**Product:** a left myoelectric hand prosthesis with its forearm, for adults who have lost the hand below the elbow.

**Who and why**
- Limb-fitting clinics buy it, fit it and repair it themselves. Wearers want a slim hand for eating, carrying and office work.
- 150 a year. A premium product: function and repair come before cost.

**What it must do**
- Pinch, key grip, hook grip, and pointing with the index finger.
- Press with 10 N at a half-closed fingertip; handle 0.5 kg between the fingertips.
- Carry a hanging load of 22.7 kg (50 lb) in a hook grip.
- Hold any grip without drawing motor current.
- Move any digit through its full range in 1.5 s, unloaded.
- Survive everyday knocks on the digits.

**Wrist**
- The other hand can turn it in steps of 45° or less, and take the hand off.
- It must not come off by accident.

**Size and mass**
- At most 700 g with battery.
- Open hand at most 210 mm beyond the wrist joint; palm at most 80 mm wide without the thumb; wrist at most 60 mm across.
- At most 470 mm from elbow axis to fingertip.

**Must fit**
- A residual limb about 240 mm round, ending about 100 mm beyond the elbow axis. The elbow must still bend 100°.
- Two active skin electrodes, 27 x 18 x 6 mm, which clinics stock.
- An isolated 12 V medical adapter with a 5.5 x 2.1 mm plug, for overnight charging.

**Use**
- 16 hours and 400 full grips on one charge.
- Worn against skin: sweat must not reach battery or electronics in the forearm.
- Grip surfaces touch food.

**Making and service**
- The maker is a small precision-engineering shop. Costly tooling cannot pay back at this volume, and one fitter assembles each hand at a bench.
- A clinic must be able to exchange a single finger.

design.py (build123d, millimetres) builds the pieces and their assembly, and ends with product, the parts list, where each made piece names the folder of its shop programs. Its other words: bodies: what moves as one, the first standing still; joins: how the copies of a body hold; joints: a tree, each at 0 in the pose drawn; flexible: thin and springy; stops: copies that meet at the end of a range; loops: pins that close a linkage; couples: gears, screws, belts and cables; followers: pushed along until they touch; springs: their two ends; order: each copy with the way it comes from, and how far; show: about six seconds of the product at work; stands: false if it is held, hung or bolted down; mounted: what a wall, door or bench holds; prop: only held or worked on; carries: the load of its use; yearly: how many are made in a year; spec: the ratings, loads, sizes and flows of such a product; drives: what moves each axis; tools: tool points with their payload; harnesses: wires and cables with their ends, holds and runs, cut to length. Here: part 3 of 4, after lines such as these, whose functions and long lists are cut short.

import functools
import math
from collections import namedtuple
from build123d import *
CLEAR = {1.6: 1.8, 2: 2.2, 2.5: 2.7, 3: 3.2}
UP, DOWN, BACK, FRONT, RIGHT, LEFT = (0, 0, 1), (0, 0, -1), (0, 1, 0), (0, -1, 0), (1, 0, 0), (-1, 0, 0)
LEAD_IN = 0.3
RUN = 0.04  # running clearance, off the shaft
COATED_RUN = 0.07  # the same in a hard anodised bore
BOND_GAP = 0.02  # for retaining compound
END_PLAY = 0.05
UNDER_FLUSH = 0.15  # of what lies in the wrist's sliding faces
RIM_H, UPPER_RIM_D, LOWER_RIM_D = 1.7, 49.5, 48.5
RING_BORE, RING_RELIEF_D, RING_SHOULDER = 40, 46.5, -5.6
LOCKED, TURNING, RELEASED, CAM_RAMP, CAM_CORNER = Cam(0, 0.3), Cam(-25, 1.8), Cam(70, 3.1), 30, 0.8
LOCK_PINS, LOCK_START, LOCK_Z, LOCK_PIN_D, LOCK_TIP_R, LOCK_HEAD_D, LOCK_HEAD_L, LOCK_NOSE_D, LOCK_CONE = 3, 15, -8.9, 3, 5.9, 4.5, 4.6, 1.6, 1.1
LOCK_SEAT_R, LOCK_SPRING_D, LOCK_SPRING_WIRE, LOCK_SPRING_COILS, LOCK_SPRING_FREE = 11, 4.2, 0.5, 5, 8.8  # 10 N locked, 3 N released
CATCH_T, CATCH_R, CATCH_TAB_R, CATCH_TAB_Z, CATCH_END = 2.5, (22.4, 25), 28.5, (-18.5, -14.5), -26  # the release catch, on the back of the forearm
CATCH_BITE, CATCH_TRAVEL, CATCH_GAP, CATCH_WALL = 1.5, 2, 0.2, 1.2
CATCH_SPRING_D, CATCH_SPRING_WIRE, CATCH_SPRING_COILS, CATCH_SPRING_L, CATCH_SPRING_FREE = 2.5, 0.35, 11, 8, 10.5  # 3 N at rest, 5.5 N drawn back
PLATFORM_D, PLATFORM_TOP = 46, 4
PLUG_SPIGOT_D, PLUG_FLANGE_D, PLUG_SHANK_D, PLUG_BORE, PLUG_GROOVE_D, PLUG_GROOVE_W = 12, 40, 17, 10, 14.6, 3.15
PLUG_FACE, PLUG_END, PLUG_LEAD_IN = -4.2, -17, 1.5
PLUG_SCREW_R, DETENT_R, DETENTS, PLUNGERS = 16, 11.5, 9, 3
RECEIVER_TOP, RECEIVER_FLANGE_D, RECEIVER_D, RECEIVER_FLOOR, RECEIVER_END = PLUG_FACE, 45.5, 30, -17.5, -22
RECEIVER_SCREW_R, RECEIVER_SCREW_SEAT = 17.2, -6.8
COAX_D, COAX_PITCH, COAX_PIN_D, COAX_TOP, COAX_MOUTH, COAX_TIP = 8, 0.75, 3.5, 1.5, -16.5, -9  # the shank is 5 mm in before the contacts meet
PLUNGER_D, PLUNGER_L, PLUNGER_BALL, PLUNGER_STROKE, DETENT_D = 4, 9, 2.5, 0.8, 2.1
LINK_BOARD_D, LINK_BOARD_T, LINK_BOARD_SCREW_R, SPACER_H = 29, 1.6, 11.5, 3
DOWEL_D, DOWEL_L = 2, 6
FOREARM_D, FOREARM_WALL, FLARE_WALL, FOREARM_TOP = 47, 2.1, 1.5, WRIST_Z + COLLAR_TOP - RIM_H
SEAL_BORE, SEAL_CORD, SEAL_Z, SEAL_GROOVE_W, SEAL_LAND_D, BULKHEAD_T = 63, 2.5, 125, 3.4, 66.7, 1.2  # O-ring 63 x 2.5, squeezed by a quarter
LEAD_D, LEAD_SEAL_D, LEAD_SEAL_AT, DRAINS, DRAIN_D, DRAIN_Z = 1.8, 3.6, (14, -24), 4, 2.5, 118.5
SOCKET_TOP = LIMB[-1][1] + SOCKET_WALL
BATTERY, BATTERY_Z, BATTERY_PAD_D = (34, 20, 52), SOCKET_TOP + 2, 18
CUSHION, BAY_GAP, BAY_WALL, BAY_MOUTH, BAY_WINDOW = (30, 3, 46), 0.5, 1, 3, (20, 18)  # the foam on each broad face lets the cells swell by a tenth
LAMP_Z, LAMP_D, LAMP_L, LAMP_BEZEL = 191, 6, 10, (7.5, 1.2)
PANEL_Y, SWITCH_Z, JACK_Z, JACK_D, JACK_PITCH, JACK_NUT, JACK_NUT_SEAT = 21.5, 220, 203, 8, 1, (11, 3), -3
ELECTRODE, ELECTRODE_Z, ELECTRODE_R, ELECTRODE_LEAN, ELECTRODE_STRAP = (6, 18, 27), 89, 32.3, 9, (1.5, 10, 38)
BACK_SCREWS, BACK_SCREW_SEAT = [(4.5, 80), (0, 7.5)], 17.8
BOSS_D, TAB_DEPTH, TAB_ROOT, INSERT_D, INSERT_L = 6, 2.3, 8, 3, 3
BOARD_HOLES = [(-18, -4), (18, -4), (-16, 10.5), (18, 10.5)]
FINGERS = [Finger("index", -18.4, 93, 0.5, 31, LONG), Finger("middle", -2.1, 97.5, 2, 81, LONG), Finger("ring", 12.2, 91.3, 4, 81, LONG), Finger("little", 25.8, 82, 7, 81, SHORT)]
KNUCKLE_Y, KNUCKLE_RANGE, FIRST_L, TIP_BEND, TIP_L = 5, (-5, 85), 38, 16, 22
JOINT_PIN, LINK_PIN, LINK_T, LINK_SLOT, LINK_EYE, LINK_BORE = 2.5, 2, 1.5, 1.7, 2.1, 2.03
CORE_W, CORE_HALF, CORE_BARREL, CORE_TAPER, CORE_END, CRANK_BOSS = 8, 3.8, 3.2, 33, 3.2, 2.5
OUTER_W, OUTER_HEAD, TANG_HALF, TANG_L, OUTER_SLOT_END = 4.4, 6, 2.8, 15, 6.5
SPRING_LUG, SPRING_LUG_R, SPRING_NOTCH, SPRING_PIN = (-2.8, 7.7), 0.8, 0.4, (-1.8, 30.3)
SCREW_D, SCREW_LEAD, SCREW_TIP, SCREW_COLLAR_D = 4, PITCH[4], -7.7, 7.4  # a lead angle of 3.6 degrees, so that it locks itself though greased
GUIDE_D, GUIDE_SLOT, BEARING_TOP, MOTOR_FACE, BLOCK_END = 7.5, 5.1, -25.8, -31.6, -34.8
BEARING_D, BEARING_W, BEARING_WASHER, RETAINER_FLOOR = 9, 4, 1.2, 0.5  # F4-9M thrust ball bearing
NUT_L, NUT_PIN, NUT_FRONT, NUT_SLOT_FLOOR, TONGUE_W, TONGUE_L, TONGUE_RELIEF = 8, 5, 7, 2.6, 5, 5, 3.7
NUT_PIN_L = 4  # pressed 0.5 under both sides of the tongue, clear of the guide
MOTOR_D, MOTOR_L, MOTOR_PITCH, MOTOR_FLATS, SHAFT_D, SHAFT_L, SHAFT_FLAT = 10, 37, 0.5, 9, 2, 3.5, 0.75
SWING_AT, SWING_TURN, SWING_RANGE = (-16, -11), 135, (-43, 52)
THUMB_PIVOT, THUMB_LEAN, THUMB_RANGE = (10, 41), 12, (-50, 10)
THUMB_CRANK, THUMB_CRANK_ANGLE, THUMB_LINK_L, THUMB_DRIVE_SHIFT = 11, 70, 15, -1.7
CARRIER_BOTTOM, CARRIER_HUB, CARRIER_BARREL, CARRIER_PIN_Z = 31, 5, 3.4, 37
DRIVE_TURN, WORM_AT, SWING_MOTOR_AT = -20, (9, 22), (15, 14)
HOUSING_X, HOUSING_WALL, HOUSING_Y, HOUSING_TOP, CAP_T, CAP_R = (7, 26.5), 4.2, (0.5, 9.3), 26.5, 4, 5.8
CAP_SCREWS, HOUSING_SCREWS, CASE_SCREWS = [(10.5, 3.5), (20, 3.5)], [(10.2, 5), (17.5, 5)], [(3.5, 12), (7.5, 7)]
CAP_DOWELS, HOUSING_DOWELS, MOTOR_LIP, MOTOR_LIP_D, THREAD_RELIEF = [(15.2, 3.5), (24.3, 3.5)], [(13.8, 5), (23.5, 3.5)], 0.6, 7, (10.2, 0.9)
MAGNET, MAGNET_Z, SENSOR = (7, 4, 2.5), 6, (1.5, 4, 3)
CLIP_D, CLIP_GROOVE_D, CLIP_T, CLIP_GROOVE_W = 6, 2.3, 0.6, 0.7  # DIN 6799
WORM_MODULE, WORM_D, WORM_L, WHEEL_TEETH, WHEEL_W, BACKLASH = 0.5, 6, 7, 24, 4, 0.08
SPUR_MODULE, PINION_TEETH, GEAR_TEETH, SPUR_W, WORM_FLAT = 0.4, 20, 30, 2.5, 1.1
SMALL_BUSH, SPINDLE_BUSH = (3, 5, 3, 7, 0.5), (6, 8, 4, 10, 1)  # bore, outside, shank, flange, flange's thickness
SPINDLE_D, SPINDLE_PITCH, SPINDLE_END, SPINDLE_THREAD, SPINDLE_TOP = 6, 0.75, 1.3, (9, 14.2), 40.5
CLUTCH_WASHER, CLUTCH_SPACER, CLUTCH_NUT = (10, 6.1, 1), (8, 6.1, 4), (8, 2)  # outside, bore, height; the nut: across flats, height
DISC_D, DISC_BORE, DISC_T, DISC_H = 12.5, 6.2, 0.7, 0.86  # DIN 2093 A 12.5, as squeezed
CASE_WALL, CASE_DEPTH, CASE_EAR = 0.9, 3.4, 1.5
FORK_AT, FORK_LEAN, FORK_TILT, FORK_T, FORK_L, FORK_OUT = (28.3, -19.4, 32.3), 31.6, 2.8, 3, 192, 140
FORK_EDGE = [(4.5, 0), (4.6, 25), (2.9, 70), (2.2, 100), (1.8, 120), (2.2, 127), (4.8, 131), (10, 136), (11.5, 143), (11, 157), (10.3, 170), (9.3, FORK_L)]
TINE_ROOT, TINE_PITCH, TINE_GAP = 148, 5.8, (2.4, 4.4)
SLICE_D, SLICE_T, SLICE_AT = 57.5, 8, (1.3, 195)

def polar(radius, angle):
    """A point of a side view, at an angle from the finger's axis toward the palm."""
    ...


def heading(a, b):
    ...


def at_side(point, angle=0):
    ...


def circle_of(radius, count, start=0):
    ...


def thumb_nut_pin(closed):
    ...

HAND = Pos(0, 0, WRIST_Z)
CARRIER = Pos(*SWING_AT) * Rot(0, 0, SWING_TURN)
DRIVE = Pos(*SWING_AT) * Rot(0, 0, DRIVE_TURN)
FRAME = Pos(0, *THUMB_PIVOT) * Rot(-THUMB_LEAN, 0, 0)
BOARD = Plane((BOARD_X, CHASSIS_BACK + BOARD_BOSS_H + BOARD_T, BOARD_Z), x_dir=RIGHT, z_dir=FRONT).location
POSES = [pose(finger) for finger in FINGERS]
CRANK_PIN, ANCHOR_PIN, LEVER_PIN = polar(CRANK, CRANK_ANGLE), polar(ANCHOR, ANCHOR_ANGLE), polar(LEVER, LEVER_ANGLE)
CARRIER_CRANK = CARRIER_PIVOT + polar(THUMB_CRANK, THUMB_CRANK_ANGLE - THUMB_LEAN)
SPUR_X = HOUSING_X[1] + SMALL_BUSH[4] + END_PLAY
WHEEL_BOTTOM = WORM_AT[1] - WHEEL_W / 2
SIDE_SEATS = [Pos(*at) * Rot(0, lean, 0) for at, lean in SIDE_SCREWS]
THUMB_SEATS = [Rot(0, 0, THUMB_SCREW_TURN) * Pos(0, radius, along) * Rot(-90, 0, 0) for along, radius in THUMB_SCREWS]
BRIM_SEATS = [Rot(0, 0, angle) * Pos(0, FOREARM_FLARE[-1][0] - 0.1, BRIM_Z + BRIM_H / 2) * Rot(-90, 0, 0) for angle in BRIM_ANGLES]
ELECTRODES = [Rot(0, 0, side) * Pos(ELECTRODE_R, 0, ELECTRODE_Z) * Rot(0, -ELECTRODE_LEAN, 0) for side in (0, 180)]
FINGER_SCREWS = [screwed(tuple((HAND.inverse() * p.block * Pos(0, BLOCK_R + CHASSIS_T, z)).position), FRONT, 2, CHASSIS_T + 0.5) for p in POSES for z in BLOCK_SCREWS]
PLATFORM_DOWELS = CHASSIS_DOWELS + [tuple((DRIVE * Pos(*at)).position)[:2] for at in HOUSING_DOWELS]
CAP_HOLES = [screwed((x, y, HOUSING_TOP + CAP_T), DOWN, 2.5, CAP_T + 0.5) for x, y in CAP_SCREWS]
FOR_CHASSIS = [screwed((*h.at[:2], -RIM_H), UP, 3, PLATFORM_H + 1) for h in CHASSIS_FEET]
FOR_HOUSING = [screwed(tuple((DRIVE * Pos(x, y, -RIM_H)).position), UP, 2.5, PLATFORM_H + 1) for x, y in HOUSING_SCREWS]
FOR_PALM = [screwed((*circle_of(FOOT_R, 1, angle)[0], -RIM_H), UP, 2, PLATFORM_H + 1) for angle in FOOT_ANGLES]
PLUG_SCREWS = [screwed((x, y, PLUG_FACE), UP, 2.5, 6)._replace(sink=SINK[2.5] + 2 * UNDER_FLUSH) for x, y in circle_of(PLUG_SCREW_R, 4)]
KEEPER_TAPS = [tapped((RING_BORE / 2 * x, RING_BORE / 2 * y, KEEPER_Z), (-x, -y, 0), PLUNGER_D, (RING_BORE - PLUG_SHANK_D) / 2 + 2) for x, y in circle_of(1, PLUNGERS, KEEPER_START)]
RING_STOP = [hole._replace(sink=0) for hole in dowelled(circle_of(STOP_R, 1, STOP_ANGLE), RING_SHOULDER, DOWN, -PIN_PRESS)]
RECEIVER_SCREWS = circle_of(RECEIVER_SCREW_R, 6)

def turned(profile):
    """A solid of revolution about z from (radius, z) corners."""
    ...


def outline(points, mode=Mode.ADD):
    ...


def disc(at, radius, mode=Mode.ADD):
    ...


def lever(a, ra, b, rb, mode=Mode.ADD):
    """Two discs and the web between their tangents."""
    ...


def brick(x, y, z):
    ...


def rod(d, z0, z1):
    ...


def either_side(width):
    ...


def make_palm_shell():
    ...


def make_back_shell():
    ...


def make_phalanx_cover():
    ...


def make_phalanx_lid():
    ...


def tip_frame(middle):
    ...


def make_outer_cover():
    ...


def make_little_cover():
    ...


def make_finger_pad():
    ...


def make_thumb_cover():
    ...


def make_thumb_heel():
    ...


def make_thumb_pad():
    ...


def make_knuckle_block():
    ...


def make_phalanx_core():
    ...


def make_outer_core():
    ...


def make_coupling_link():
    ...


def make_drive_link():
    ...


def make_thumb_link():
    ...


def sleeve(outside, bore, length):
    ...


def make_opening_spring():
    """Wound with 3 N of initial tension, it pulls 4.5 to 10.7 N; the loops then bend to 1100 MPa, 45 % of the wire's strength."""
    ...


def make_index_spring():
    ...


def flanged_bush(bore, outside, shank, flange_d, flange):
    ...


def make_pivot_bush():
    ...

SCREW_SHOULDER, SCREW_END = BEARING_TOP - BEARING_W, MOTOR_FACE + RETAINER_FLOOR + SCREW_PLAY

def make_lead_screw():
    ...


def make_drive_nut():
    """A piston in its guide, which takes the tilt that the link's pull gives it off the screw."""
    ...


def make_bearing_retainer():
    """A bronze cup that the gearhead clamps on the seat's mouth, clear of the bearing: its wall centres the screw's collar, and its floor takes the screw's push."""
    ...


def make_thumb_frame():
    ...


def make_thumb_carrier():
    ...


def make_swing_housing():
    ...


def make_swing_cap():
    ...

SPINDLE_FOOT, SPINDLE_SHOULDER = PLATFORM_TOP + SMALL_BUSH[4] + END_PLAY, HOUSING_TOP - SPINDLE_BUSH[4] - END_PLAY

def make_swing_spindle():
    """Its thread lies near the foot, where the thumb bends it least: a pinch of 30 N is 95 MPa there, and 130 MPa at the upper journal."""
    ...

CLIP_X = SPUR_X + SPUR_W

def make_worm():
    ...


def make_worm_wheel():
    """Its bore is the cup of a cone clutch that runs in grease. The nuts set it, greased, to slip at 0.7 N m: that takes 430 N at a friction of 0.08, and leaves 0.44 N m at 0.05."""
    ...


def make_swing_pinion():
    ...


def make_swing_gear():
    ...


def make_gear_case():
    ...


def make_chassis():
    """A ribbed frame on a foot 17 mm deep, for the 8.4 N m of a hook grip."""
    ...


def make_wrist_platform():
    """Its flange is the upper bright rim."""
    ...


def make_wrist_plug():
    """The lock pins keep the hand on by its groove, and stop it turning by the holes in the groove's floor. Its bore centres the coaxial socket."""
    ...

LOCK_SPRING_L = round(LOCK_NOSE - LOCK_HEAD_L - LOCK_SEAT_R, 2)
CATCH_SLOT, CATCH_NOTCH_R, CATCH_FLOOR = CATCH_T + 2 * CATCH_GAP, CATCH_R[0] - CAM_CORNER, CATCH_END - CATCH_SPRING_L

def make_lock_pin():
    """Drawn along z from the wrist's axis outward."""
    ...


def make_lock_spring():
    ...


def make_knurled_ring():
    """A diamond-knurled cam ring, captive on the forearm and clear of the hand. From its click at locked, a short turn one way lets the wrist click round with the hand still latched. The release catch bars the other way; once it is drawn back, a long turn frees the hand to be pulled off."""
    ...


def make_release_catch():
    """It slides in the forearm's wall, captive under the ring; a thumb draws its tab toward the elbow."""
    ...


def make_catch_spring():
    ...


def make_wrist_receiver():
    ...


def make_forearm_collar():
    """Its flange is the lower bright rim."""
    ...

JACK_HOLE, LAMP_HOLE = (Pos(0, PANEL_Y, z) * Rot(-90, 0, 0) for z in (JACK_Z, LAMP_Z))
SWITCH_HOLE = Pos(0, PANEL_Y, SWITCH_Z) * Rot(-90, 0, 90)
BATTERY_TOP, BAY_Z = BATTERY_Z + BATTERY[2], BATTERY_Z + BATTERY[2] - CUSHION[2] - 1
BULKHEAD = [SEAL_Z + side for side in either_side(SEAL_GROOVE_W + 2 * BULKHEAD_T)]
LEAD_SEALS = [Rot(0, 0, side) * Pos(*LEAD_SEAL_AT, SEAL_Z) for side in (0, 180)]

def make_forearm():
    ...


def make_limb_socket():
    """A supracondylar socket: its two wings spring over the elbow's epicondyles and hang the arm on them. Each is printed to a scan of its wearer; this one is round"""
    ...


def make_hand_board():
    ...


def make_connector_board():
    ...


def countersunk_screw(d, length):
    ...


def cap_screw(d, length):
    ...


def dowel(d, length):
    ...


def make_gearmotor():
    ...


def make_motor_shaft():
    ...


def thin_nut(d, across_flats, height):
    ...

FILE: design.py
def make_clutch_nut():
    return thin_nut(SPINDLE_D, *CLUTCH_NUT)


def make_socket_nut():
    return thin_nut(JACK_D, *JACK_NUT)


def make_disc_spring():
    """As squeezed by the clutch nut; 1 high when free. Two stand rim to rim, and press with 430 N."""
    return turned([(DISC_D / 2, 0), (DISC_D / 2, DISC_T), (DISC_BORE / 2, DISC_H), (DISC_BORE / 2, DISC_H - DISC_T)])


def make_plunger_body():
    with BuildPart() as body:
        add(rod(PLUNGER_D, -PLUNGER_L, 0))
        chamfer(body.edges().filter_by(GeomType.CIRCLE), LEAD_IN)
        add(rod(PLUNGER_BALL + 0.06, -0.6 * PLUNGER_L, 0), mode=Mode.SUBTRACT)
        add(brick((-3, 3), either_side(0.6), (-PLUNGER_L, 0.7 - PLUNGER_L)), mode=Mode.SUBTRACT)
    return body.part


def make_plunger_ball():
    with BuildPart() as ball:
        with Locations((0, 0, PLUNGER_STROKE - PLUNGER_BALL / 2)):
            Sphere(PLUNGER_BALL / 2)
    return ball.part


def make_coaxial_socket():
    bore, body = (COAX_PIN_D + RUN) / 2, (PLUG_BORE - BOND_GAP) / 2
    with BuildPart() as socket:
        add(turned([(0, COAX_TOP), (COAX_D / 2, COAX_TOP), (COAX_D / 2, -RIM_H), (body, -RIM_H), (body, COAX_MOUTH), (bore + 0.5, COAX_MOUTH), (bore, COAX_MOUTH + 0.5), (bore, COAX_TIP + 0.5), (0, COAX_TIP + 0.5)]))
        add(brick(either_side(PLUG_BORE), either_side(1.2), (COAX_MOUTH, COAX_MOUTH + 0.8)), mode=Mode.SUBTRACT)  # screwdriver slot
    return socket.part


def make_coaxial_plug():
    pin, shank, foot = COAX_PIN_D / 2, (COAX_D - COATED_RUN) / 2, RECEIVER_END - SPACER_H
    return turned([(0, COAX_TIP), (pin - 0.8, COAX_TIP), (pin, COAX_TIP - 1), (pin, RECEIVER_FLOOR), (shank, RECEIVER_FLOOR), (shank, RECEIVER_END), (5, RECEIVER_END), (5, foot), (0, foot)])


def make_battery():
    with BuildPart() as battery:
        with BuildSketch():
            RectangleRounded(*BATTERY[:2], 2)
        extrude(amount=BATTERY[2])
    return battery.part


def make_battery_pad():
    """As squeezed by a third, between socket and battery."""
    with BuildPart() as pad:
        add(rod(BATTERY_PAD_D, 0, BATTERY_Z - SOCKET_TOP))
    return pad.part


def make_battery_cushion():
    """As squeezed by a quarter, between the battery and its sleeve."""
    with BuildPart() as cushion:
        Box(*CUSHION, align=(Align.CENTER, Align.MIN, Align.MIN))
    return cushion.part


def make_bulkhead_seal():
    with BuildPart() as ring:
        Torus((SEAL_BORE + SEAL_CORD) / 2, SEAL_CORD / 2)
    return ring.part


def make_lead_seal():
    """Its two ribs are squeezed in the bulkhead's hole, and close its bore on the cable."""
    r, rib, end = LEAD_SEAL_D / 2 - 0.2, LEAD_SEAL_D / 2 + 0.2, (BULKHEAD[1] - BULKHEAD[0]) / 2
    half = [(r, 0.5), (rib, 1), (rib, 1.5), (r, 2), (r, end), (LEAD_D / 2, end)]
    return turned([*half, *((radius, -z) for radius, z in half[::-1])])


def make_charge_lamp():
    with BuildPart() as lamp:
        add(rod(LAMP_D - 2, 0, LAMP_BEZEL[1] + 1))
        fillet(lamp.edges().sort_by(Axis.Z)[-1], 0.9)
        add([rod(LAMP_D, -LAMP_L, 0), rod(LAMP_BEZEL[0], 0, LAMP_BEZEL[1])])
    return lamp.part


def make_electrode():
    with BuildPart() as electrode:
        with BuildSketch(Plane.YZ):
            RectangleRounded(*ELECTRODE[1:], 3)
        extrude(amount=ELECTRODE[0])
        fillet(electrode.faces().sort_by(Axis.X)[0].edges(), 1.5)
        with BuildSketch(Plane.YZ):  # three skin contacts
            with GridLocations(0, 9, 1, 3):
                RectangleRounded(12, 4, 1)
        extrude(amount=-0.6)
    return electrode.part


def make_electrode_strap():
    """It hangs the electrode in its window, and lets it give to the skin."""
    with BuildPart() as strap:
        Box(*ELECTRODE_STRAP, align=(Align.MIN, Align.CENTER, Align.CENTER))
    return strap.part


def make_swing_sensor():
    with BuildPart() as sensor:
        Box(*SENSOR, align=(Align.MAX, Align.MIN, Align.CENTER))
    return sensor.part


def make_worm_clip():
    with BuildPart() as clip:
        with BuildSketch():
            Circle(CLIP_D / 2)
            Circle(CLIP_GROOVE_D / 2, mode=Mode.SUBTRACT)
            Rectangle(CLIP_D, 1.94, align=(Align.MIN, Align.CENTER), mode=Mode.SUBTRACT)
        extrude(amount=CLIP_T)
    return clip.part


def make_power_switch():
    with BuildPart() as switch:
        add([brick(either_side(21), either_side(15), (0, 2)), brick(either_side(19), either_side(12.7), (-11, 0)), brick(either_side(7.8), either_side(4.8), (-17.1, -11))])
        with BuildSketch(Plane.XZ):
            outline([(-8.3, 2), (8.3, 2), (8.3, 5.1), (-8.3, 3)])
        extrude(amount=5, both=True)
    return switch.part


def make_charging_socket():
    return turned([(0, -13), (3.25, -13), (3.25, -8), (4, -8), (4, 0), (5, 0), (5, 2), (2.85, 2), (2.85, -7), (1, -7), (1, 1), (0, 1)])


def fork_outline():
    with BuildSketch() as blank:
        with BuildLine():
            edge = Spline(*FORK_EDGE)
            mirror(edge, Plane.YZ)
            Line(FORK_EDGE[0], (-FORK_EDGE[0][0], 0))
            Line(FORK_EDGE[-1], (-FORK_EDGE[-1][0], FORK_L))
        make_face()
        for k in (-1, 0, 1):
            lever((k * TINE_PITCH, TINE_ROOT + TINE_GAP[0] / 2), TINE_GAP[0] / 2, (k * TINE_PITCH, FORK_L + 1), TINE_GAP[1] / 2, Mode.SUBTRACT)
    return Plane.XZ * blank.sketch


def make_table_fork():
    with BuildPart() as fork:
        extrude(fork_outline(), amount=FORK_T / 2, both=True)
    return fork.part


def make_orange_slice():
    with BuildPart() as fruit:
        with BuildSketch(Plane.XZ):
            disc(SLICE_AT, SLICE_D / 2)
        extrude(amount=SLICE_T / 2, both=True)
        with BuildSketch(Plane.XZ.offset(SLICE_T / 2), Plane.XZ.offset(-SLICE_T / 2)):  # segments
            with Locations(SLICE_AT):
                Circle(SLICE_D / 2 - 3.3)
                Circle(3.5, mode=Mode.SUBTRACT)
                with PolarLocations(SLICE_D / 4, 10):
                    Rectangle(SLICE_D / 2, 0.7, mode=Mode.SUBTRACT)
        extrude(amount=0.5, both=True, mode=Mode.SUBTRACT)
        extrude(fork_outline(), amount=FORK_T / 2 - 0.02, both=True, mode=Mode.SUBTRACT)
    return fruit.part


def make_insert():
    return turned([(1, 0), (INSERT_D / 2, 0), (INSERT_D / 2, -INSERT_L), (1, -INSERT_L)])


def make_bearing_inner_ring():
    """The thrust bearing's shaft washer."""
    return sleeve(BEARING_D - 0.2, SCREW_D, BEARING_WASHER)


def make_bearing_outer_ring():
    """Its housing washer, with the caged balls."""
    bore, rim, top = SCREW_D / 2 + 0.1, BEARING_D / 2, BEARING_W - BEARING_WASHER
    return turned([(bore, BEARING_W), (rim, BEARING_W), (rim, top), (rim - 0.4, top), (rim - 0.4, BEARING_WASHER), (bore + 0.3, BEARING_WASHER), (bore + 0.3, top), (bore, top)])


# ---------------------------------------------------------------- places
def spot(place, *local):
    return [round(v, 4) for v in (place * Pos(*local or (0, 0, 0))).position]


def way(place, local):
    return [round(v, 6) for v in (place * Pos(*local)).position - place.position]


def pinned(place, point, length):
    return place * at_side(point) * Rot(0, 90, 0) * Pos(0, 0, -length / 2)


def bushed(place, width):
    return [place * Rot(0, side, 0) * Pos(0, 0, width / 2) for side in (90, -90)]


def seated(place, holes):
    return [place * Plane(hole.at, z_dir=-Vector(hole.way)).location for hole in holes]


SWING, THUMB, GEARBOX = HAND * CARRIER, HAND * CARRIER * FRAME, HAND * DRIVE
THUMB_NUT = THUMB * Pos(0, 0, thumb_nut_pin(0).Y)
SCREW_DRIVES = [p.block for p in POSES] + [THUMB * Pos(0, 0, THUMB_DRIVE_SHIFT) * Rot(0, 180, 0)]
NUTS = [p.nut for p in POSES] + [THUMB_NUT]
WORM = GEARBOX * Plane((0, *WORM_AT), x_dir=BACK, z_dir=RIGHT).location
MESH = math.degrees(math.atan2(SWING_MOTOR_AT[1] - WORM_AT[1], SWING_MOTOR_AT[0] - WORM_AT[0]))
PINION_TURN = (MESH * (1 + GEAR_TEETH / PINION_TEETH) + 180 / PINION_TEETH) % (360 / PINION_TEETH)
MOTORS = [place * Pos(0, 0, MOTOR_FACE) for place in SCREW_DRIVES] + [GEARBOX * Plane((HOUSING_X[1] - MOTOR_LIP, *SWING_MOTOR_AT), x_dir=BACK, z_dir=RIGHT).location]
SHAFTS = MOTORS[:5] + [MOTORS[5] * Rot(0, 0, PINION_TURN)]
STACK_MIDDLE = WHEEL_BOTTOM - CLUTCH_WASHER[2] - DISC_H
CLUTCH_NUT_TOP = STACK_MIDDLE - DISC_H - CLUTCH_SPACER[2]
BALL_Z = PLUG_FACE - math.sqrt(PLUNGER_BALL ** 2 - DETENT_D ** 2) / 2
BALLS = [HAND * Pos(x, y, BALL_Z) for x, y in circle_of(DETENT_R, PLUNGERS, 90)]
KEEPERS = [place * Rot(180, 0, 0) * Pos(0, 0, (RING_BORE - PLUG_SHANK_D) / 2 - UNDER_FLUSH) for place in seated(HAND, KEEPER_TAPS)]
CATCH_SEAT = HAND * Pos(0, sum(CATCH_R) / 2, CATCH_FLOOR)
CUSHIONS = [Rot(0, 0, side) * Pos(0, BATTERY[1] / 2, BAY_Z) for side in (0, 180)]
LOCKS = [HAND * Plane((0, 0, LOCK_Z), z_dir=(x, y, 0)).location for x, y in circle_of(1, LOCK_PINS, LOCK_START)]
SWING_SENSOR = GEARBOX * Pos(HOUSING_X[0], HOUSING_Y[0], MAGNET_Z + MAGNET[2] / 2)
LINK_BOARD = HAND * Pos(0, 0, RECEIVER_END - SPACER_H) * Rot(180, 0, 0)
FORK = HAND * Pos(*FORK_AT) * Rot(FORK_TILT, 0, 0) * Rot(0, -FORK_LEAN, 0)

if __name__ == "__main__":
    block, core, outer_core, cover, lid, long_cover, pad = make_knuckle_block(), make_phalanx_core(), make_outer_core(), make_phalanx_cover(), make_phalanx_lid(), make_outer_cover(), make_finger_pad()
    coupler, drive_link, spring, bush, lead_screw, nut = make_coupling_link(), make_drive_link(), make_opening_spring(), make_pivot_bush(), make_lead_screw(), make_drive_nut()
    retainer, motor, shaft, electrode, plunger, ball = make_bearing_retainer(), make_gearmotor(), make_motor_shaft(), make_electrode(), make_plunger_body(), make_plunger_ball()
    assembly = Compound(children=[
        make_forearm(),  # Forearm-1
        make_limb_socket(),  # Limb socket-1
        *[place * electrode for place in ELECTRODES],  # Electrode
        *[place * Pos(ELECTRODE[0], 0, 0) * make_electrode_strap() for place in ELECTRODES],  # Electrode strap
        Pos(0, 0, SOCKET_TOP) * make_battery_pad(),  # Battery pad-1
        Pos(0, 0, SEAL_Z) * make_bulkhead_seal(),  # Bulkhead seal-1
        *[place * make_lead_seal() for place in LEAD_SEALS],  # Lead seal
        Pos(0, 0, BATTERY_Z) * make_battery(),  # Battery-1
        *[place * make_battery_cushion() for place in CUSHIONS],  # Battery cushion
        LAMP_HOLE * make_charge_lamp(),  # Charge lamp-1
        SWITCH_HOLE * make_power_switch(),  # Power switch-1
        JACK_HOLE * make_charging_socket(),  # Charging socket-1
        JACK_HOLE * Pos(0, 0, JACK_NUT_SEAT - JACK_NUT[1]) * make_socket_nut(),  # Socket nut-1
        HAND * make_forearm_collar(),  # Forearm collar-1
        HAND * make_release_catch(),  # Release catch-1
        CATCH_SEAT * make_catch_spring(),  # Catch spring-1
        HAND * make_wrist_receiver(),  # Wrist receiver-1
        *[HAND * Pos(x, y, RECEIVER_SCREW_SEAT) * cap_screw(2, 10) for x, y in RECEIVER_SCREWS],  # Receiver screw
        *[place * Pos(0, 0, RECEIVER_TOP - UNDER_FLUSH - BALL_Z) * plunger for place in BALLS],  # Plunger body
        *[place * Pos(0, 0, PLUNGER_BALL / 2 - PLUNGER_STROKE) * ball for place in BALLS],  # Plunger ball
        *[place * plunger for place in KEEPERS],  # Plunger body
        *[place * ball for place in KEEPERS],  # Plunger ball
        HAND * make_coaxial_plug(),  # Coaxial plug-1
        LINK_BOARD * make_connector_board(),  # Connector board-1
        *[LINK_BOARD * Pos(x, y, -SPACER_H) * sleeve(4, CLEAR[2], SPACER_H) for x, y in circle_of(LINK_BOARD_SCREW_R, 2)],  # Board spacer
        *[LINK_BOARD * Pos(x, y, LINK_BOARD_T) * cap_screw(2, 8) for x, y in circle_of(LINK_BOARD_SCREW_R, 2)],  # Spacer screw
        *[place * make_lock_pin() for place in LOCKS],  # Lock pin
        *[place * Pos(0, 0, LOCK_SEAT_R) * make_lock_spring() for place in LOCKS],  # Lock spring
        HAND * make_knurled_ring(),  # Knurled ring-1
        HAND * Pos(RING_STOP[0].at) * Pos(0, 0, -DOWEL_L / 2) * dowel(DOWEL_D, DOWEL_L),  # Stop pin-1
        HAND * make_wrist_plug(),  # Wrist plug-1
        *[place * Pos(0, 0, -UNDER_FLUSH) * countersunk_screw(2.5, 6) for place in seated(HAND, PLUG_SCREWS)],  # Plug screw
        HAND * make_wrist_platform(),  # Wrist platform-1
        HAND * make_coaxial_socket(),  # Coaxial socket-1
        HAND * make_chassis(),  # Chassis-1
        *[place * countersunk_screw(3, 10) for place in seated(HAND, FOR_CHASSIS)],  # Chassis screw

        *[HAND * Pos(x, y, PLATFORM_TOP - DOWEL_L / 2) * dowel(DOWEL_D, DOWEL_L) for x, y in PLATFORM_DOWELS],  # Locating dowel
        *[GEARBOX * Pos(x, y, HOUSING_TOP - DOWEL_L / 2) * dowel(DOWEL_D, DOWEL_L) for x, y in CAP_DOWELS],  # Locating dowel
        HAND * BOARD * make_hand_board(),  # Hand board-1
        *[HAND * BOARD * Pos(x, y) * Rot(180, 0, 0) * cap_screw(2, 5) for x, y in BOARD_HOLES],  # Board screw
        HAND * make_palm_shell(),  # Palm shell-1
        HAND * make_back_shell(),  # Back shell-1
        *[place * countersunk_screw(2, 10) for place in seated(HAND, FOR_PALM)],  # Palm screw
        *[HAND * Pos(x, BACK_SCREW_SEAT, z) * Rot(-90, 0, 0) * cap_screw(2, 6) for x, z in BACK_SCREWS],  # Back screw
        *[HAND * seat * countersunk_screw(2, 5) for seat in SIDE_SEATS],  # Side screw
        *[seat * countersunk_screw(2, 5) for seat in BRIM_SEATS],  # Brim screw
        *[HAND * Pos(*hole.at[:2], PLATFORM_TOP) * Rot(180, 0, 0) * make_insert() for hole in FOR_PALM],  # Shell insert
        *[HAND * seat * Pos(0, 0, -TAB_DEPTH) * make_insert() for seat in SIDE_SEATS],  # Shell insert
        *[seat * Pos(0, 0, -FOREARM_WALL - END_PLAY) * make_insert() for seat in BRIM_SEATS],  # Brim insert
        *[p.block * block for p in POSES],  # Knuckle block
        *[place * countersunk_screw(2, 6) for place in seated(HAND, FINGER_SCREWS)],  # Finger screw
        *[p.first * core for p in POSES],  # Phalanx core
        *[p.first * cover for p in POSES],  # Phalanx cover
        *[p.first * lid for p in POSES],  # Phalanx lid
        *[p.outer * outer_core for p in POSES],  # Outer core
        *[p.outer * long_cover for p in POSES[:3]],  # Outer cover
        POSES[3].outer * make_little_cover(),  # Little cover-1
        *[p.outer * tip_frame(f.middle) * pad for p, f in zip(POSES, FINGERS)],  # Finger pad
        *[p.coupler * coupler for p in POSES],  # Coupling link
        *[p.drive_link * drive_link for p in POSES],  # Drive link
        POSES[0].spring * make_index_spring(),  # Index spring-1
        *[p.spring * spring for p in POSES[1:]],  # Opening spring
        *[place * bush for p in POSES for place in bushed(p.first, CORE_W) + bushed(p.outer, OUTER_W)],  # Pivot bush
        *[place * bush for place in bushed(THUMB, CORE_W)],  # Pivot bush
        *[pinned(place, (0, 0), 12) * dowel(JOINT_PIN, 12) for place in SCREW_DRIVES[:4] + [THUMB]],  # Knuckle pin
        *[pinned(p.outer, (0, 0), 8) * dowel(JOINT_PIN, 8) for p in POSES],  # Middle pin
        *[pinned(p.block, ANCHOR_PIN, 12) * dowel(JOINT_PIN, 12) for p in POSES],  # Anchor pin
        *[pinned(p.outer, LEVER_PIN, 4) * dowel(LINK_PIN, 4) for p in POSES],  # Lever pin
        *[pinned(p.first, CRANK_PIN, 8) * dowel(LINK_PIN, 8) for p in POSES],  # Crank pin
        pinned(SWING, CARRIER_CRANK, 8) * dowel(LINK_PIN, 8),  # Crank pin-5
        *[pinned(p.first, SPRING_PIN, 8) * dowel(LINK_PIN, 8) for p in POSES],  # Hook pin
        *[pinned(place, (NUT_PIN, 0), NUT_PIN_L) * dowel(LINK_PIN, NUT_PIN_L) for place in NUTS],  # Nut pin
        *[place * nut for place in NUTS],  # Drive nut
        *[place * lead_screw for place in SCREW_DRIVES],  # Lead screw
        *[place * Pos(0, 0, SCREW_SHOULDER) * make_bearing_inner_ring() for place in SCREW_DRIVES],  # Bearing inner ring
        *[place * Pos(0, 0, SCREW_SHOULDER) * make_bearing_outer_ring() for place in SCREW_DRIVES],  # Bearing outer ring
        *[place * retainer for place in MOTORS[:5]],  # Bearing retainer
        *[place * motor for place in MOTORS],  # Gearmotor
        *[place * shaft for place in SHAFTS],  # Motor shaft
        SWING * make_thumb_carrier(),  # Thumb carrier-1
        pinned(SWING, (0, CARRIER_PIN_Z), 8) * dowel(LINK_PIN, 8),  # Carrier pin-1
        THUMB * make_thumb_frame(),  # Thumb frame-1
        THUMB * at_side(thumb_nut_pin(0), heading(thumb_nut_pin(0), polar(THUMB_CRANK, THUMB_CRANK_ANGLE))) * make_thumb_link(),  # Thumb link-1
        SWING * make_thumb_cover(),  # Thumb cover-1
        SWING * make_thumb_heel(),  # Thumb heel-1
        SWING * make_thumb_pad(),  # Thumb pad-1
        *[THUMB * seat * cap_screw(1.6, 3) for seat in THUMB_SEATS],  # Thumb cover screw
        GEARBOX * make_swing_housing(),  # Swing housing-1
        *[place * countersunk_screw(2.5, 10) for place in seated(HAND, FOR_HOUSING)],  # Housing screw
        GEARBOX * make_swing_cap(),  # Swing cap-1
        *[place * countersunk_screw(2.5, 10) for place in seated(GEARBOX, CAP_HOLES)],  # Cap screw
        SWING * make_swing_spindle(),  # Swing spindle-1
        GEARBOX * Pos(0, 0, HOUSING_TOP) * Rot(180, 0, 0) * flanged_bush(*SPINDLE_BUSH),  # Spindle bush-1
        GEARBOX * Pos(0, 0, PLATFORM_TOP) * flanged_bush(*SMALL_BUSH),  # Small bush-1
        WORM * Pos(0, 0, HOUSING_X[0]) * Rot(180, 0, 0) * flanged_bush(*SMALL_BUSH),  # Small bush-2
        WORM * Pos(0, 0, HOUSING_X[1]) * flanged_bush(*SMALL_BUSH),  # Small bush-3
        WORM * make_worm(),  # Worm-1
        GEARBOX * Pos(0, 0, WHEEL_BOTTOM) * Rot(0, 0, 180 / WHEEL_TEETH) * make_worm_wheel(),  # Worm wheel-1
        GEARBOX * Pos(0, 0, WHEEL_BOTTOM - CLUTCH_WASHER[2]) * sleeve(*CLUTCH_WASHER),  # Clutch washer-1
        *[GEARBOX * Pos(0, 0, STACK_MIDDLE) * Rot(side, 0, 0) * make_disc_spring() for side in (0, 180)],  # Disc spring
        GEARBOX * Pos(0, 0, CLUTCH_NUT_TOP) * sleeve(*CLUTCH_SPACER),  # Clutch spacer-1
        *[GEARBOX * Pos(0, 0, CLUTCH_NUT_TOP - k * CLUTCH_NUT[1]) * Rot(180, 0, 0) * make_clutch_nut() for k in range(2)],  # Clutch nut
        WORM * Pos(0, 0, SPUR_X) * make_swing_gear(),  # Swing gear-1
        WORM * Pos(0, 0, CLIP_X) * make_worm_clip(),  # Worm clip-1
        GEARBOX * Pos(0, 0, MAGNET_Z) * sleeve(*MAGNET),  # Swing magnet-1
        SWING_SENSOR * make_swing_sensor(),  # Swing sensor-1
        SHAFTS[5] * Pos(0, 0, SPUR_X - HOUSING_X[1] + MOTOR_LIP) * make_swing_pinion(),  # Swing pinion-1
        GEARBOX * make_gear_case(),  # Gear case-1
        *[GEARBOX * Pos(HOUSING_X[1] + CASE_EAR, y, z) * Rot(0, 90, 0) * cap_screw(2, 5) for y, z in CASE_SCREWS],  # Case screw
        FORK * make_table_fork(),  # Table fork-1
        FORK * make_orange_slice(),  # Orange slice-1
    ])


# ---------------------------------------------------------------- how it moves and goes together
def copies(name, *numbers):
    return [f"{name}-{k}" for k in range(numbers[0] if len(numbers) > 1 else 1, numbers[-1] + 1)]


def put(names, place=None, local=None, travel=20):
    step = {"put": [names] if isinstance(names, str) else names}
    return {**step, "from": way(place, local), "travel": travel} if local else step


def hinge(name, on, moves, place, axis=RIGHT, **more):
    return {"name": name, "type": "hinge", "on": on, "moves": moves, "at": spot(place), "axis": way(place, axis), **more}


bodies, joins, joints, loops, couples, drives, springs, groups = {"forearm": ["Forearm-1"]}, [], [], [], [], [], [], []


def screw_drive(k, name, on):
    """Gearmotor, lead screw, bearing and nut of drive k; gives the steps that fit them."""
    place = SCREW_DRIVES[k - 1]
    bodies[on] += [f"Gearmotor-{k}", f"Bearing retainer-{k}", f"Bearing outer ring-{k}"]
    bodies[f"{name} screw"] = [f"Lead screw-{k}", f"Motor shaft-{k}", f"Bearing inner ring-{k}"]
    bodies[f"{name} nut"] = [f"Drive nut-{k}", f"Nut pin-{k}"]
    joins.extend([[f"Bearing inner ring-{k}", f"Lead screw-{k}", "glue"], [f"Nut pin-{k}", f"Drive nut-{k}", "press"]])
    joints.extend([hinge(f"{name} screw", on, f"{name} screw", MOTORS[k - 1], UP),
                   {"name": f"{name} nut", "type": "slide", "on": on, "moves": f"{name} nut", "at": spot(NUTS[k - 1]), "axis": way(place, UP)},
                   hinge(f"{name} drive link", f"{name} nut", f"{name} drive link", NUTS[k - 1] * at_side((NUT_PIN, 0)))])
    couples.append({"follows": f"{name} screw", "drive": f"{name} nut", "ratio": -360 / SCREW_LEAD, "between": [f"Lead screw-{k}", f"Drive nut-{k}"]})
    groups.append({"group": f"{name} screw", "steps": [put(f"Lead screw-{k}"), put([f"Bearing inner ring-{k}", f"Bearing outer ring-{k}"], place, UP, 25)]})
    return [put(f"@{name} screw", place, DOWN, 30), put(f"Bearing retainer-{k}", place, DOWN), put([f"Gearmotor-{k}", f"Motor shaft-{k}"], place, DOWN)]


bodies["palm"] = ["Wrist plug-1", "Wrist platform-1", "Coaxial socket-1", "Chassis-1", "Hand board-1", "Palm shell-1", "Back shell-1", "Swing housing-1", "Swing cap-1", "Spindle bush-1", "Gear case-1", "Gearmotor-6", "Swing sensor-1",
                  *(c for name in ("Palm screw", "Back screw", "Side screw", "Housing screw", "Cap screw", "Case screw") for c in copies(name, 2)), *copies("Small bush", 3), *copies("Finger screw", 8),
                  *(c for name in ("Chassis screw", "Plug screw", "Board screw", "Shell insert", "Knuckle block", "Knuckle pin", "Anchor pin") for c in copies(name, 4)), *copies("Locating dowel", 6)]
bodies["lock ring"], bodies["release catch"] = ["Knurled ring-1", "Stop pin-1"], ["Release catch-1"]
joints.append({"name": "release catch", "type": "slide", "on": "forearm", "moves": "release catch", "at": spot(CATCH_SEAT, 0, 0, CATCH_TAB_Z[0] - CATCH_FLOOR), "axis": DOWN, "range": [0, CATCH_TRAVEL]})
springs.append({"copy": "Catch spring-1", "from": ["forearm", spot(CATCH_SEAT)], "to": ["release catch", spot(CATCH_SEAT, 0, 0, CATCH_SPRING_L)]})
joints += [hinge("lock ring", "forearm", "lock ring", HAND * Pos(0, 0, LOCK_Z), UP, range=[TURNING.turn, RELEASED.turn], after={"release catch": CATCH_TRAVEL}, holds_by=["Lock pin-1", "Knurled ring-1"]),
           hinge("wrist", "forearm", "palm", HAND * Pos(0, 0, PLUG_FACE), UP, after={"lock ring": TURNING.turn}, holds_by=["Lock pin-1", "Wrist plug-1"])]
for k, place in enumerate(LOCKS, 1):
    bodies[f"lock pin {k}"] = [f"Lock pin-{k}"]
    joints.append({"name": f"lock pin {k}", "type": "slide", "on": "forearm", "moves": f"lock pin {k}", "at": spot(place, 0, 0, LOCK_SEAT_R), "axis": way(place, UP), "range": [-LOCKED.lift - END_PLAY, RELEASED.lift - LOCKED.lift]})
    springs.append({"copy": f"Lock spring-{k}", "from": ["forearm", spot(place, 0, 0, LOCK_SEAT_R)], "to": [f"lock pin {k}", spot(place, 0, 0, LOCK_SEAT_R + LOCK_SPRING_L)]})
for k, place in enumerate(BALLS, 1):
    bodies[f"detent {k}"] = [f"Plunger ball-{k}"]
    joints.append({"name": f"detent {k}", "type": "slide", "on": "forearm", "moves": f"detent {k}", "at": spot(place), "axis": DOWN, "range": [0, PLUNGER_STROKE]})
for k, place in enumerate(KEEPERS, 1):
    bodies[f"keeper {k}"] = [f"Plunger ball-{PLUNGERS + k}"]
    joints.append({"name": f"keeper {k}", "type": "slide", "on": "forearm", "moves": f"keeper {k}", "at": spot(place), "axis": way(place, DOWN), "range": [0, PLUNGER_STROKE]})

for k, (finger, p) in enumerate(zip(FINGERS, POSES), 1):
    name, bushes = finger.name, copies("Pivot bush", 4 * k - 3, 4 * k)
    tip_cover, pull_spring = "Little cover-1" if k == 4 else f"Outer cover-{k}", "Index spring-1" if k == 1 else f"Opening spring-{k - 1}"
    bodies[f"{name} first phalanx"] = [*(f"{piece}-{k}" for piece in ("Phalanx core", "Phalanx cover", "Phalanx lid", "Middle pin", "Crank pin", "Hook pin")), pull_spring, *bushes[:2]]
    bodies[f"{name} outer phalanx"] = [f"Outer core-{k}", tip_cover, f"Finger pad-{k}", f"Lever pin-{k}", *bushes[2:]]
    bodies[f"{name} coupling link"], bodies[f"{name} drive link"] = [f"Coupling link-{k}"], [f"Drive link-{k}"]
    joins += [*([piece, f"Phalanx core-{k}", "press"] for piece in (f"Middle pin-{k}", f"Crank pin-{k}")), [f"Hook pin-{k}", f"Phalanx core-{k}", "glue"], [f"Lever pin-{k}", f"Outer core-{k}", "glue"],
              *([bush_copy, f"{seat} core-{k}", "glue"] for bush_copy, seat in zip(bushes, ("Phalanx", "Phalanx", "Outer", "Outer"))), [f"Knuckle pin-{k}", f"Knuckle block-{k}", "press"], [f"Anchor pin-{k}", f"Knuckle block-{k}", "glue"],
              [f"Phalanx cover-{k}", f"Phalanx core-{k}", "glue"], [f"Phalanx lid-{k}", f"Phalanx core-{k}", "glue"],  # peelable silicone, so that both come off whole for service
              [tip_cover, f"Outer core-{k}", "glue"], [f"Finger pad-{k}", tip_cover, "glue"]]  # pads: bonded all over with toughened cyanoacrylate; the pegs locate them
    joints += [hinge(name, "palm", f"{name} first phalanx", p.first, range=[end - finger.bent for end in KNUCKLE_RANGE], after={"fork": FORK_OUT, "thumb": -40, "thumb swing": -40}),
               hinge(f"{name} middle joint", f"{name} first phalanx", f"{name} outer phalanx", p.outer), hinge(f"{name} coupling link", "palm", f"{name} coupling link", p.coupler)]
    loops += [{"between": [f"{name} coupling link", f"{name} outer phalanx"], "at": spot(p.outer * at_side(LEVER_PIN)), "axis": way(p.block, RIGHT)},
              {"between": [f"{name} drive link", f"{name} first phalanx"], "at": spot(p.first * at_side(CRANK_PIN)), "axis": way(p.block, RIGHT)}]
    springs.append({"copy": pull_spring, "from": [f"{name} coupling link", spot(p.spring)], "to": [f"{name} first phalanx", spot(p.spring, 0, 0, p.spring_l)]})
    # At the 1 A limit, 3.5 mN m x 28 x 0.8 on a lead of 0.7 mm, at 28 % for the greased thread and guide, pulls 200 N: 0.94 N m at the crank's ends and 1.35 N m midway,
    # which is 12 N at the pad. Rated is at 0.45 A, and the speed is unloaded.
    drives.append({"joint": name, "by": [f"Gearmotor-{k}", f"Motor shaft-{k}"], "rated": 0.42, "peak": 0.9, "speed": 75})
    fit_drive = screw_drive(k, name, "palm")
    groups += [{"group": f"{name} tip", "steps": [put(f"Outer core-{k}"), put(bushes[2], p.block, RIGHT), put(bushes[3], p.block, LEFT), put(f"Coupling link-{k}", p.coupler, DOWN), put(f"Lever pin-{k}", p.block, RIGHT)]},
               {"group": f"{name} finger", "steps": [
                   put(f"Phalanx core-{k}"), put(bushes[0], p.block, RIGHT), put(bushes[1], p.block, LEFT), put(f"@{name} tip", p.first, UP, 55), put([f"Middle pin-{k}", f"Hook pin-{k}"], p.block, RIGHT),
                   put(pull_spring, p.first, BACK), put(f"Drive link-{k}", p.block, DOWN), put(f"Drive nut-{k}", p.block, DOWN), put([f"Crank pin-{k}", f"Nut pin-{k}"], p.block, RIGHT),
                   put(f"Phalanx cover-{k}", p.first, FRONT, 35), put(f"Phalanx lid-{k}", p.first, BACK), put(tip_cover, p.outer, UP), put(f"Finger pad-{k}", p.outer * tip_frame(finger.middle), FRONT, 5)]},
               {"group": f"{name} module", "steps": [put(f"Knuckle block-{k}"), put(f"@{name} finger", p.block, UP, 40), put([f"Knuckle pin-{k}", f"Anchor pin-{k}"], p.block, RIGHT), *fit_drive]}]

bodies["thumb carrier"] = ["Thumb carrier-1", "Swing spindle-1", "Carrier pin-1", "Crank pin-5", "Worm wheel-1", "Clutch washer-1", "Clutch spacer-1", "Swing magnet-1", *copies("Clutch nut", 2), *copies("Disc spring", 2), *copies("Pivot bush", 17, 18)]
bodies["thumb"] = ["Thumb frame-1", "Thumb cover-1", "Thumb heel-1", "Thumb pad-1", "Knuckle pin-5", *copies("Thumb cover screw", 2)]
bodies |= {"thumb drive link": ["Thumb link-1"], "worm": ["Worm-1", "Swing gear-1", "Worm clip-1"], "swing pinion": ["Swing pinion-1", "Motor shaft-6"], "fork": ["Table fork-1", "Orange slice-1"]}
joints += [hinge("thumb swing", "palm", "thumb carrier", SWING * Pos(0, 0, HOUSING_TOP), UP, range=SWING_RANGE), hinge("thumb", "thumb carrier", "thumb", THUMB, range=THUMB_RANGE, after={"fork": FORK_OUT, "index": -30}),
           hinge("worm", "palm", "worm", WORM * Pos(0, 0, HOUSING_X[0]), UP), hinge("swing pinion", "palm", "swing pinion", MOTORS[5], UP),
           {"name": "fork", "type": "slide", "on": "palm", "moves": "fork", "at": spot(FORK), "axis": way(FORK, UP), "range": [0, FORK_OUT], "comes_out": True,
            "after": {"index": -10, "middle": -20, "ring": -20, "little": -20, "thumb": -15}, "holds_by": "hand"}]
loops.append({"between": ["thumb drive link", "thumb carrier"], "at": spot(SWING * at_side(CARRIER_CRANK)), "axis": way(SWING, RIGHT)})
couples += [{"follows": "worm", "drive": "thumb swing", "ratio": WHEEL_TEETH, "between": ["Worm-1", "Worm wheel-1"]},
            {"follows": "swing pinion", "drive": "worm", "ratio": -GEAR_TEETH / PINION_TEETH, "between": ["Swing pinion-1", "Swing gear-1"]}]
drives += [{"joint": "thumb", "by": ["Gearmotor-5", "Motor shaft-5"], "rated": 0.68, "peak": 1.4, "speed": 46},
           {"joint": "thumb swing", "by": ["Gearmotor-6", "Motor shaft-6"], "rated": 0.4, "peak": 0.7, "speed": 119}]  # 36:1 at 33 % could give 0.9 N m; the clutch sets the peak
fit_thumb_drive = screw_drive(5, "thumb", "thumb")
joins += [*([piece, "Thumb carrier-1", "press"] for piece in ("Carrier pin-1", "Crank pin-5")), ["Carrier pin-1", "Swing spindle-1", "press"], ["Knuckle pin-5", "Thumb frame-1", "press"],
          *([bush_copy, "Thumb carrier-1", "glue"] for bush_copy in copies("Pivot bush", 17, 18)),
          ["Swing magnet-1", "Swing spindle-1", "glue"], ["Swing sensor-1", "Swing housing-1", "glue"], ["Worm clip-1", "Worm-1", "snap"],
          *([pin, "Wrist platform-1", "press"] for pin in copies("Locating dowel", 4)), *([pin, "Swing housing-1", "press"] for pin in copies("Locating dowel", 5, 6)),
          ["Thumb heel-1", "Thumb frame-1", "glue"], ["Thumb pad-1", "Thumb cover-1", "glue"], ["Swing gear-1", "Worm-1", "glue"], ["Swing pinion-1", "Motor shaft-6", "glue"],
          ["Spindle bush-1", "Swing cap-1", "press"], ["Small bush-1", "Wrist platform-1", "press"], *([bush_copy, "Swing housing-1", "press"] for bush_copy in copies("Small bush", 2, 3)),
          *([insert, "Palm shell-1", "press"] for insert in copies("Shell insert", 4)), *([insert, "Limb socket-1", "press"] for insert in copies("Brim insert", len(BRIM_SEATS))),  # knurled, and set with heat
          *([piece, "Limb socket-1", "glue"] for piece in (*copies("Electrode strap", 2), "Battery pad-1")), *([f"Electrode-{k}", f"Electrode strap-{k}", "glue"] for k in (1, 2)),
          ["Forearm collar-1", "Forearm-1", "glue"], ["Power switch-1", "Forearm-1", "snap"], ["Charge lamp-1", "Forearm-1", "glue"],
          *([cushion, "Battery-1", "glue"] for cushion in copies("Battery cushion", 2)), *([seal, "Limb socket-1", "press"] for seal in copies("Lead seal", 2)),
          ["Coaxial plug-1", "Connector board-1", "solder"], ["Stop pin-1", "Knurled ring-1", "press"],
          ["Orange slice-1", "Table fork-1", "press"]]  # skewered

# Lead screws, nut guides, thrust bearings, link pins, worm, clutch, spur gears and the wrist's plug and lock are packed with PTFE grease (NSF H1).
# Screws and gearheads go in with removable thread locker, and glue on bushes, pins and gears is retaining compound. The steps leave both out
order = groups + [
    {"group": "thumb nut", "steps": [put("Drive nut-5"), put("Thumb link-1", THUMB, FRONT), put("Nut pin-5", THUMB, RIGHT)]},
    {"group": "thumb", "steps": [put("Thumb frame-1"), put("@thumb nut", THUMB, DOWN, 30), *fit_thumb_drive, put("Thumb heel-1", THUMB, DOWN)]},
    {"group": "clutch", "steps": [put("Swing spindle-1"), *(put(piece, HAND, DOWN, 30) for piece in ("Worm wheel-1", "Clutch washer-1", *copies("Disc spring", 2), "Clutch spacer-1", *copies("Clutch nut", 2), "Swing magnet-1"))]},
    {"group": "cap", "steps": [put("Swing cap-1"), put("Spindle bush-1", HAND, DOWN)]},
    {"group": "carrier", "steps": [put("Thumb carrier-1"), put("Pivot bush-17", SWING, RIGHT), put("Pivot bush-18", SWING, LEFT)]},
    {"group": "swing drive", "steps": [
        put("Swing housing-1"), put("Small bush-2", WORM, DOWN), put("Small bush-3", WORM, UP), put("Worm-1", WORM, DOWN, 30), put(["Gearmotor-6", "Motor shaft-6"], WORM, DOWN, 40),
        put("Swing gear-1", WORM, UP), put("Worm clip-1", WORM, LEFT, 10), put("Swing pinion-1", WORM, UP), put("Gear case-1", WORM, UP), put(copies("Case screw", 2), WORM, UP),
        put(copies("Locating dowel", 5, 6), HAND, UP), put("Swing sensor-1", WORM, DOWN),
        put("@clutch", GEARBOX, FRONT, 25), put("@cap", HAND, UP), put(copies("Cap screw", 2), HAND, UP), put("@carrier", HAND, UP), put("Carrier pin-1", SWING, RIGHT)]},
    {"group": "wrist plug", "steps": [put("Wrist plug-1"), put("Coaxial socket-1", HAND, DOWN, 25)]},
    {"group": "palm shell", "steps": [put("Palm shell-1"), put(copies("Shell insert", 2), HAND, DOWN), *(put(f"Shell insert-{k}", seat, UP) for k, seat in enumerate(SIDE_SEATS, 3))]},
    {"group": "hand", "steps": [
        put("Wrist platform-1"), put("Small bush-1", HAND, UP), put(copies("Locating dowel", 4), HAND, UP), put("Chassis-1", HAND, UP), put(copies("Chassis screw", 4), HAND, DOWN),
        {**put("@swing drive"), "path": [(0, 0, SPINDLE_FOOT - SPINDLE_END + 0.1), (0, -45, 0)]}, put(copies("Housing screw", 2), HAND, DOWN),
        put("@palm shell", HAND, FRONT, 40), put(copies("Palm screw", 2), HAND, DOWN), put("@wrist plug", HAND, DOWN), put(copies("Plug screw", 4), HAND, DOWN),
        *(step for k, (finger, p) in enumerate(zip(FINGERS, POSES), 1) for step in (put(f"@{finger.name} module", p.block, UP, 90), put(copies("Finger screw", 2 * k - 1, 2 * k), HAND, BACK))),
        put("@thumb", SWING, BACK, 30), put(["Knuckle pin-5"], SWING, RIGHT), put("Crank pin-5", SWING, LEFT), put("Thumb cover-1", THUMB, UP, 74),
        put(copies("Thumb cover screw", 2), THUMB * THUMB_SEATS[0], UP), put("Thumb pad-1", SWING, FRONT, 4),
        put("Hand board-1", HAND, BACK), put(copies("Board screw", 4), HAND, BACK), put("Back shell-1", HAND, BACK, 40), put(copies("Back screw", 2), HAND, BACK),
        *(put(f"Side screw-{k}", seat, UP) for k, seat in enumerate(SIDE_SEATS, 1))]},
    {"group": "limb socket", "steps": [put("Limb socket-1"), *(put(f"Brim insert-{k}", seat, UP) for k, seat in enumerate(BRIM_SEATS, 1)),
                                       *(put(f"{piece}-{k}", place, RIGHT) for k, place in enumerate(ELECTRODES, 1) for piece in ("Electrode", "Electrode strap")),
                                       put(copies("Lead seal", 2), HAND, UP), put("Bulkhead seal-1", HAND, UP), put("Battery pad-1", HAND, UP)]},
    {"group": "battery", "steps": [put("Battery-1"), *(put(f"Battery cushion-{k}", place, BACK) for k, place in enumerate(CUSHIONS, 1))]},
    {"group": "switch", "steps": [put("Power switch-1")]}, {"group": "charging socket", "steps": [put("Charging socket-1")]},  # their leads are soldered on at the bench
    {"group": "connector", "steps": [put("Connector board-1"), put("Coaxial plug-1", HAND, UP)]},
    {"group": "lock ring", "steps": [put("Knurled ring-1"), put("Stop pin-1", HAND, UP)]},
    {"group": "receiver", "steps": [put("Wrist receiver-1"), put(copies("Plunger body", PLUNGERS) + copies("Plunger ball", PLUNGERS), HAND, DOWN),
                                    *(put([f"Plunger body-{k}", f"Plunger ball-{k}"], place, DOWN) for k, place in enumerate(KEEPERS, PLUNGERS + 1)),
                                    put(copies("Board spacer", 2), HAND, DOWN), put("@connector", HAND, DOWN, 25), put(copies("Spacer screw", 2), HAND, DOWN),
                                    *(put(f"Lock {piece}-{k}", place, UP) for k, place in enumerate(LOCKS, 1) for piece in ("spring", "pin")), put("@lock ring", HAND, DOWN, 35)]},
    put("Forearm-1"), {**put("Socket nut-1"), "path": [(0, -8, 0), (0, 0, 65)]}, put("@switch", HAND, BACK, 25), put("@charging socket", HAND, BACK, 25), put("Charge lamp-1", HAND, BACK), put("Forearm collar-1", HAND, UP),
    put("Catch spring-1", HAND, UP, 25), put("Release catch-1", HAND, UP), put("@battery", HAND, DOWN, 130), put("@limb socket", HAND, DOWN, 80),
    *(put(f"Brim screw-{k}", seat, UP) for k, seat in enumerate(BRIM_SEATS, 1)), put("@receiver", HAND, UP, 30), put(copies("Receiver screw", 6), HAND, UP),
    {**put("@hand", HAND, UP), "aside": {f"Lock pin-{k}": way(place, (0, 0, RELEASED.lift - LOCKED.lift)) for k, place in enumerate(LOCKS, 1)}},  # with the ring at released
    {**put("Table fork-1"), "path": [way(FORK, (-0.3, 0, 20)), way(FORK, (-1.8, 6, 120))]}, put("Orange slice-1", FORK, UP, 40)]

# Rails
#   VBAT, 7.4 V: battery, 3 A resettable fuse, power switch, charging cut-off, coaxial plug, J7 of the hand board; plugs and wires bear 3 A. The switch cuts all drives.
#     Five digits running at their rated load take 2.3 A; stalled at the limit, their bridges chop at about half duty and take 2.8 A, until the controller stops them within 0.3 s.
#   SENSORS, 7.4 V, 4 mA: from VBAT through a 100 mA fuse to both electrodes.
#   +3V3, 60 mA: regulator U5, for the controller, the converter U6, the six encoders and the swing sensor.
#   The charging socket takes an isolated 12 V 1 A medical adapter. The charger on the connector board bears 32 V and reads the pack's thermistor; while it is fed, VBAT is cut off.
#     The lamp on J6 is yellow while it charges and green when the pack is full; it turns pale blue or white if a bad pack or the thermistor stops the charge.
#   The controller reads VBAT through U6. Under 6.8 V it sounds BZ1 on the hand board, and under 6.4 V it only opens the hand.
# Motors with their encoders, on six leads and a JST SH plug. Each would stall at 2.5 A; its bridge limits it to 1 A, and U6 reads its current for the grip force.
#   index J1 and thumb J5 on bridge U1; middle J2 and ring J3 on U2; little J4 and thumb swing J6 on U3.
# Swing sensor: J8, to U6.
# Electrodes: FLEXOR closes and EXTENSOR opens; both reach the controller's converter through the coaxial plug.
def motor_nets(k):
    return [f"M{k}A", f"M{k}B", "+3V3", "GND", f"ENC{k}A", f"ENC{k}B"]


def led(*points):
    return [spot(HAND, *point) for point in points]


def lead_end(copy, place, out, by="lead", **more):
    return {"on": copy, "by": by, "at": spot(place), "out": way(place, out), **more}


def taped(copy, place, along=UP):
    return {"by": "tape", "on": copy, "at": spot(place), "along": way(place, along)}


def ring_of_pins(place, radius, count):
    return {str(pin): spot(place, x, y, 0) for pin, (x, y) in enumerate(circle_of(radius, count), 1)}


def harness(name, after, unit, socket, run, nets, wires, **holds):
    return {"name": name, "after": after, "ends": {"unit": unit, "plug": socket}, "holds": holds, "runs": run if isinstance(run[0], list) else [["unit", *run, "plug"]],
            "wires": [[net, f"unit.{pin}", f"plug.{pin}", *wire] for pin, (net, wire) in enumerate(zip(nets, wires), 1)]}


def motor_leads(k, name, run, after="Hand board-1", place=Pos(0, 0, -MOTOR_L) * Rot(180, 0, 0), **holds):
    place = MOTORS[k - 1] * place
    wires = [("AWG30 flex red", 0.45), ("AWG30 flex black", 0.45), *((f"AWG32 flex {colour}", 0.01) for colour in ("brown", "grey", "blue", "violet"))]
    return harness(f"{name} motor", after, lead_end(f"Gearmotor-{k}", place, UP, pins=ring_of_pins(place, 0.7, 6)), {"board": "Hand board-1", "ref": f"J{k}", "after": "Hand board-1", "keyed": "numbered sleeves"},
                   run, motor_nets(k), wires, **holds)


def electrode_leads(k, signal):
    """The cable goes through its seal in the bulkhead before its plug's housing is put on."""
    side, place = Rot(0, 0, 180 * (k - 1)), ELECTRODES[k - 1] * Pos(ELECTRODE[0] - 1.5, -ELECTRODE[1] / 2, 8)
    slack = [(-13, -11, 197), (-17, 2, 202), (-10, -2, 209), (8, -15, 214), (14, -5, 222)] if k == 1 else [(14, 11, 193), (16, -5, 197), (4, -15, 201), (-12, -11, 212), (-13, -2, 223)]
    return {"name": f"{signal.capitalize()} electrode", "after": "Battery pad-1",
            "ends": {"unit": lead_end(f"Electrode-{k}", place, FRONT), "plug": link_socket(f"J{k + 2}", keyed="numbered sleeves", fitted_in_place=True)},
            "holds": {"seal": {"by": f"Lead seal-{k}", "at": spot(LEAD_SEALS[k - 1]), "along": UP}},
            "runs": [["unit", 48, spot(side, 24, -23.5, 108), "seal", 175, spot(side, 6, -21, 148), spot(side, -6, -17, 182), *slack, "plug"]],
            "cables": [{"kind": "3x0.05 flexible cable", "d": LEAD_D, "from": "unit", "to": "plug",
                        "cores": [[net, str(pin), str(pin), colour, 0.002] for pin, (net, colour) in enumerate((("SENSORS", "red"), ("GND", "black"), (signal, "white")), 1)]}]}


def link_socket(ref, **more):
    return {"board": "Connector board-1", "ref": ref, **more}


WRIST_NETS, SWING_NETS = ["VBAT", "GND", "FLEXOR", "EXTENSOR"], ["+3V3", "GND", "SWING"]
PACK_NETS, SWITCH_NETS, JACK_NETS, LAMP_NETS = ["PACK", "GND", "NTC"], ["FUSED", "SWITCHED"], ["CHARGE", "GND"], ["CHARGE", "RED", "GREEN", "BLUE"]
POWER_PAIR = [("AWG24 silicone red", 2.3), ("AWG24 silicone black", 2.3)]
COAX_TAGS = HAND * Pos(0, 0, COAX_TOP)
harnesses = [
    motor_leads(1, "Index", [28, *led((-16.5, 7.5, 22.5), (-13.3, 13, 25.5))]),
    motor_leads(2, "Middle", [23, *led((-4.4, 9.7, 26.5))]),
    motor_leads(3, "Ring", [27, *led((7, 9.7, 21), (6, 14, 28))]),
    motor_leads(4, "Little", [40, *led((14.5, 5.5, 11.5), (10, 7.5, 16), (10, 12.5, 25))]),
    motor_leads(5, "Thumb", [["unit", 22, spot(THUMB, 0, -2, 71), "motor", 30.5, "frame"],
                             {"via": ["frame", 65, spot(THUMB, 0, -10, 17), *led((-10, -9, 53), (-4, -5, 52), (-10.3, 3, 48)), "palm"], "cover": "braid"}, ["palm", 28, *led((-9.5, 12.5, 27)), "plug"]],
                "Crank pin-5", Pos(0, 2, -MOTOR_L) * Rot(180, 0, 0), motor=taped("Gearmotor-5", THUMB * Pos(0, -6.1, 58)), frame=taped("Thumb frame-1", THUMB * Pos(0, -7.7, 28)) | {"by": "glue"},
                palm={"tie": "Gearmotor-2", "at": spot(MOTORS[1] * Rot(0, 0, -115), 0, -6.1, -29.2), "along": way(MOTORS[1], UP)}),
    motor_leads(6, "Thumb swing", [56, *led((-14, 3.5, 23), (-4, 5, 21), (2.5, 13, 19.5), (9.5, 18.5, 25))], place=Pos(0, MOTOR_D / 2 - 0.2, 1.7 - MOTOR_L) * Rot(-90, 0, 0)),
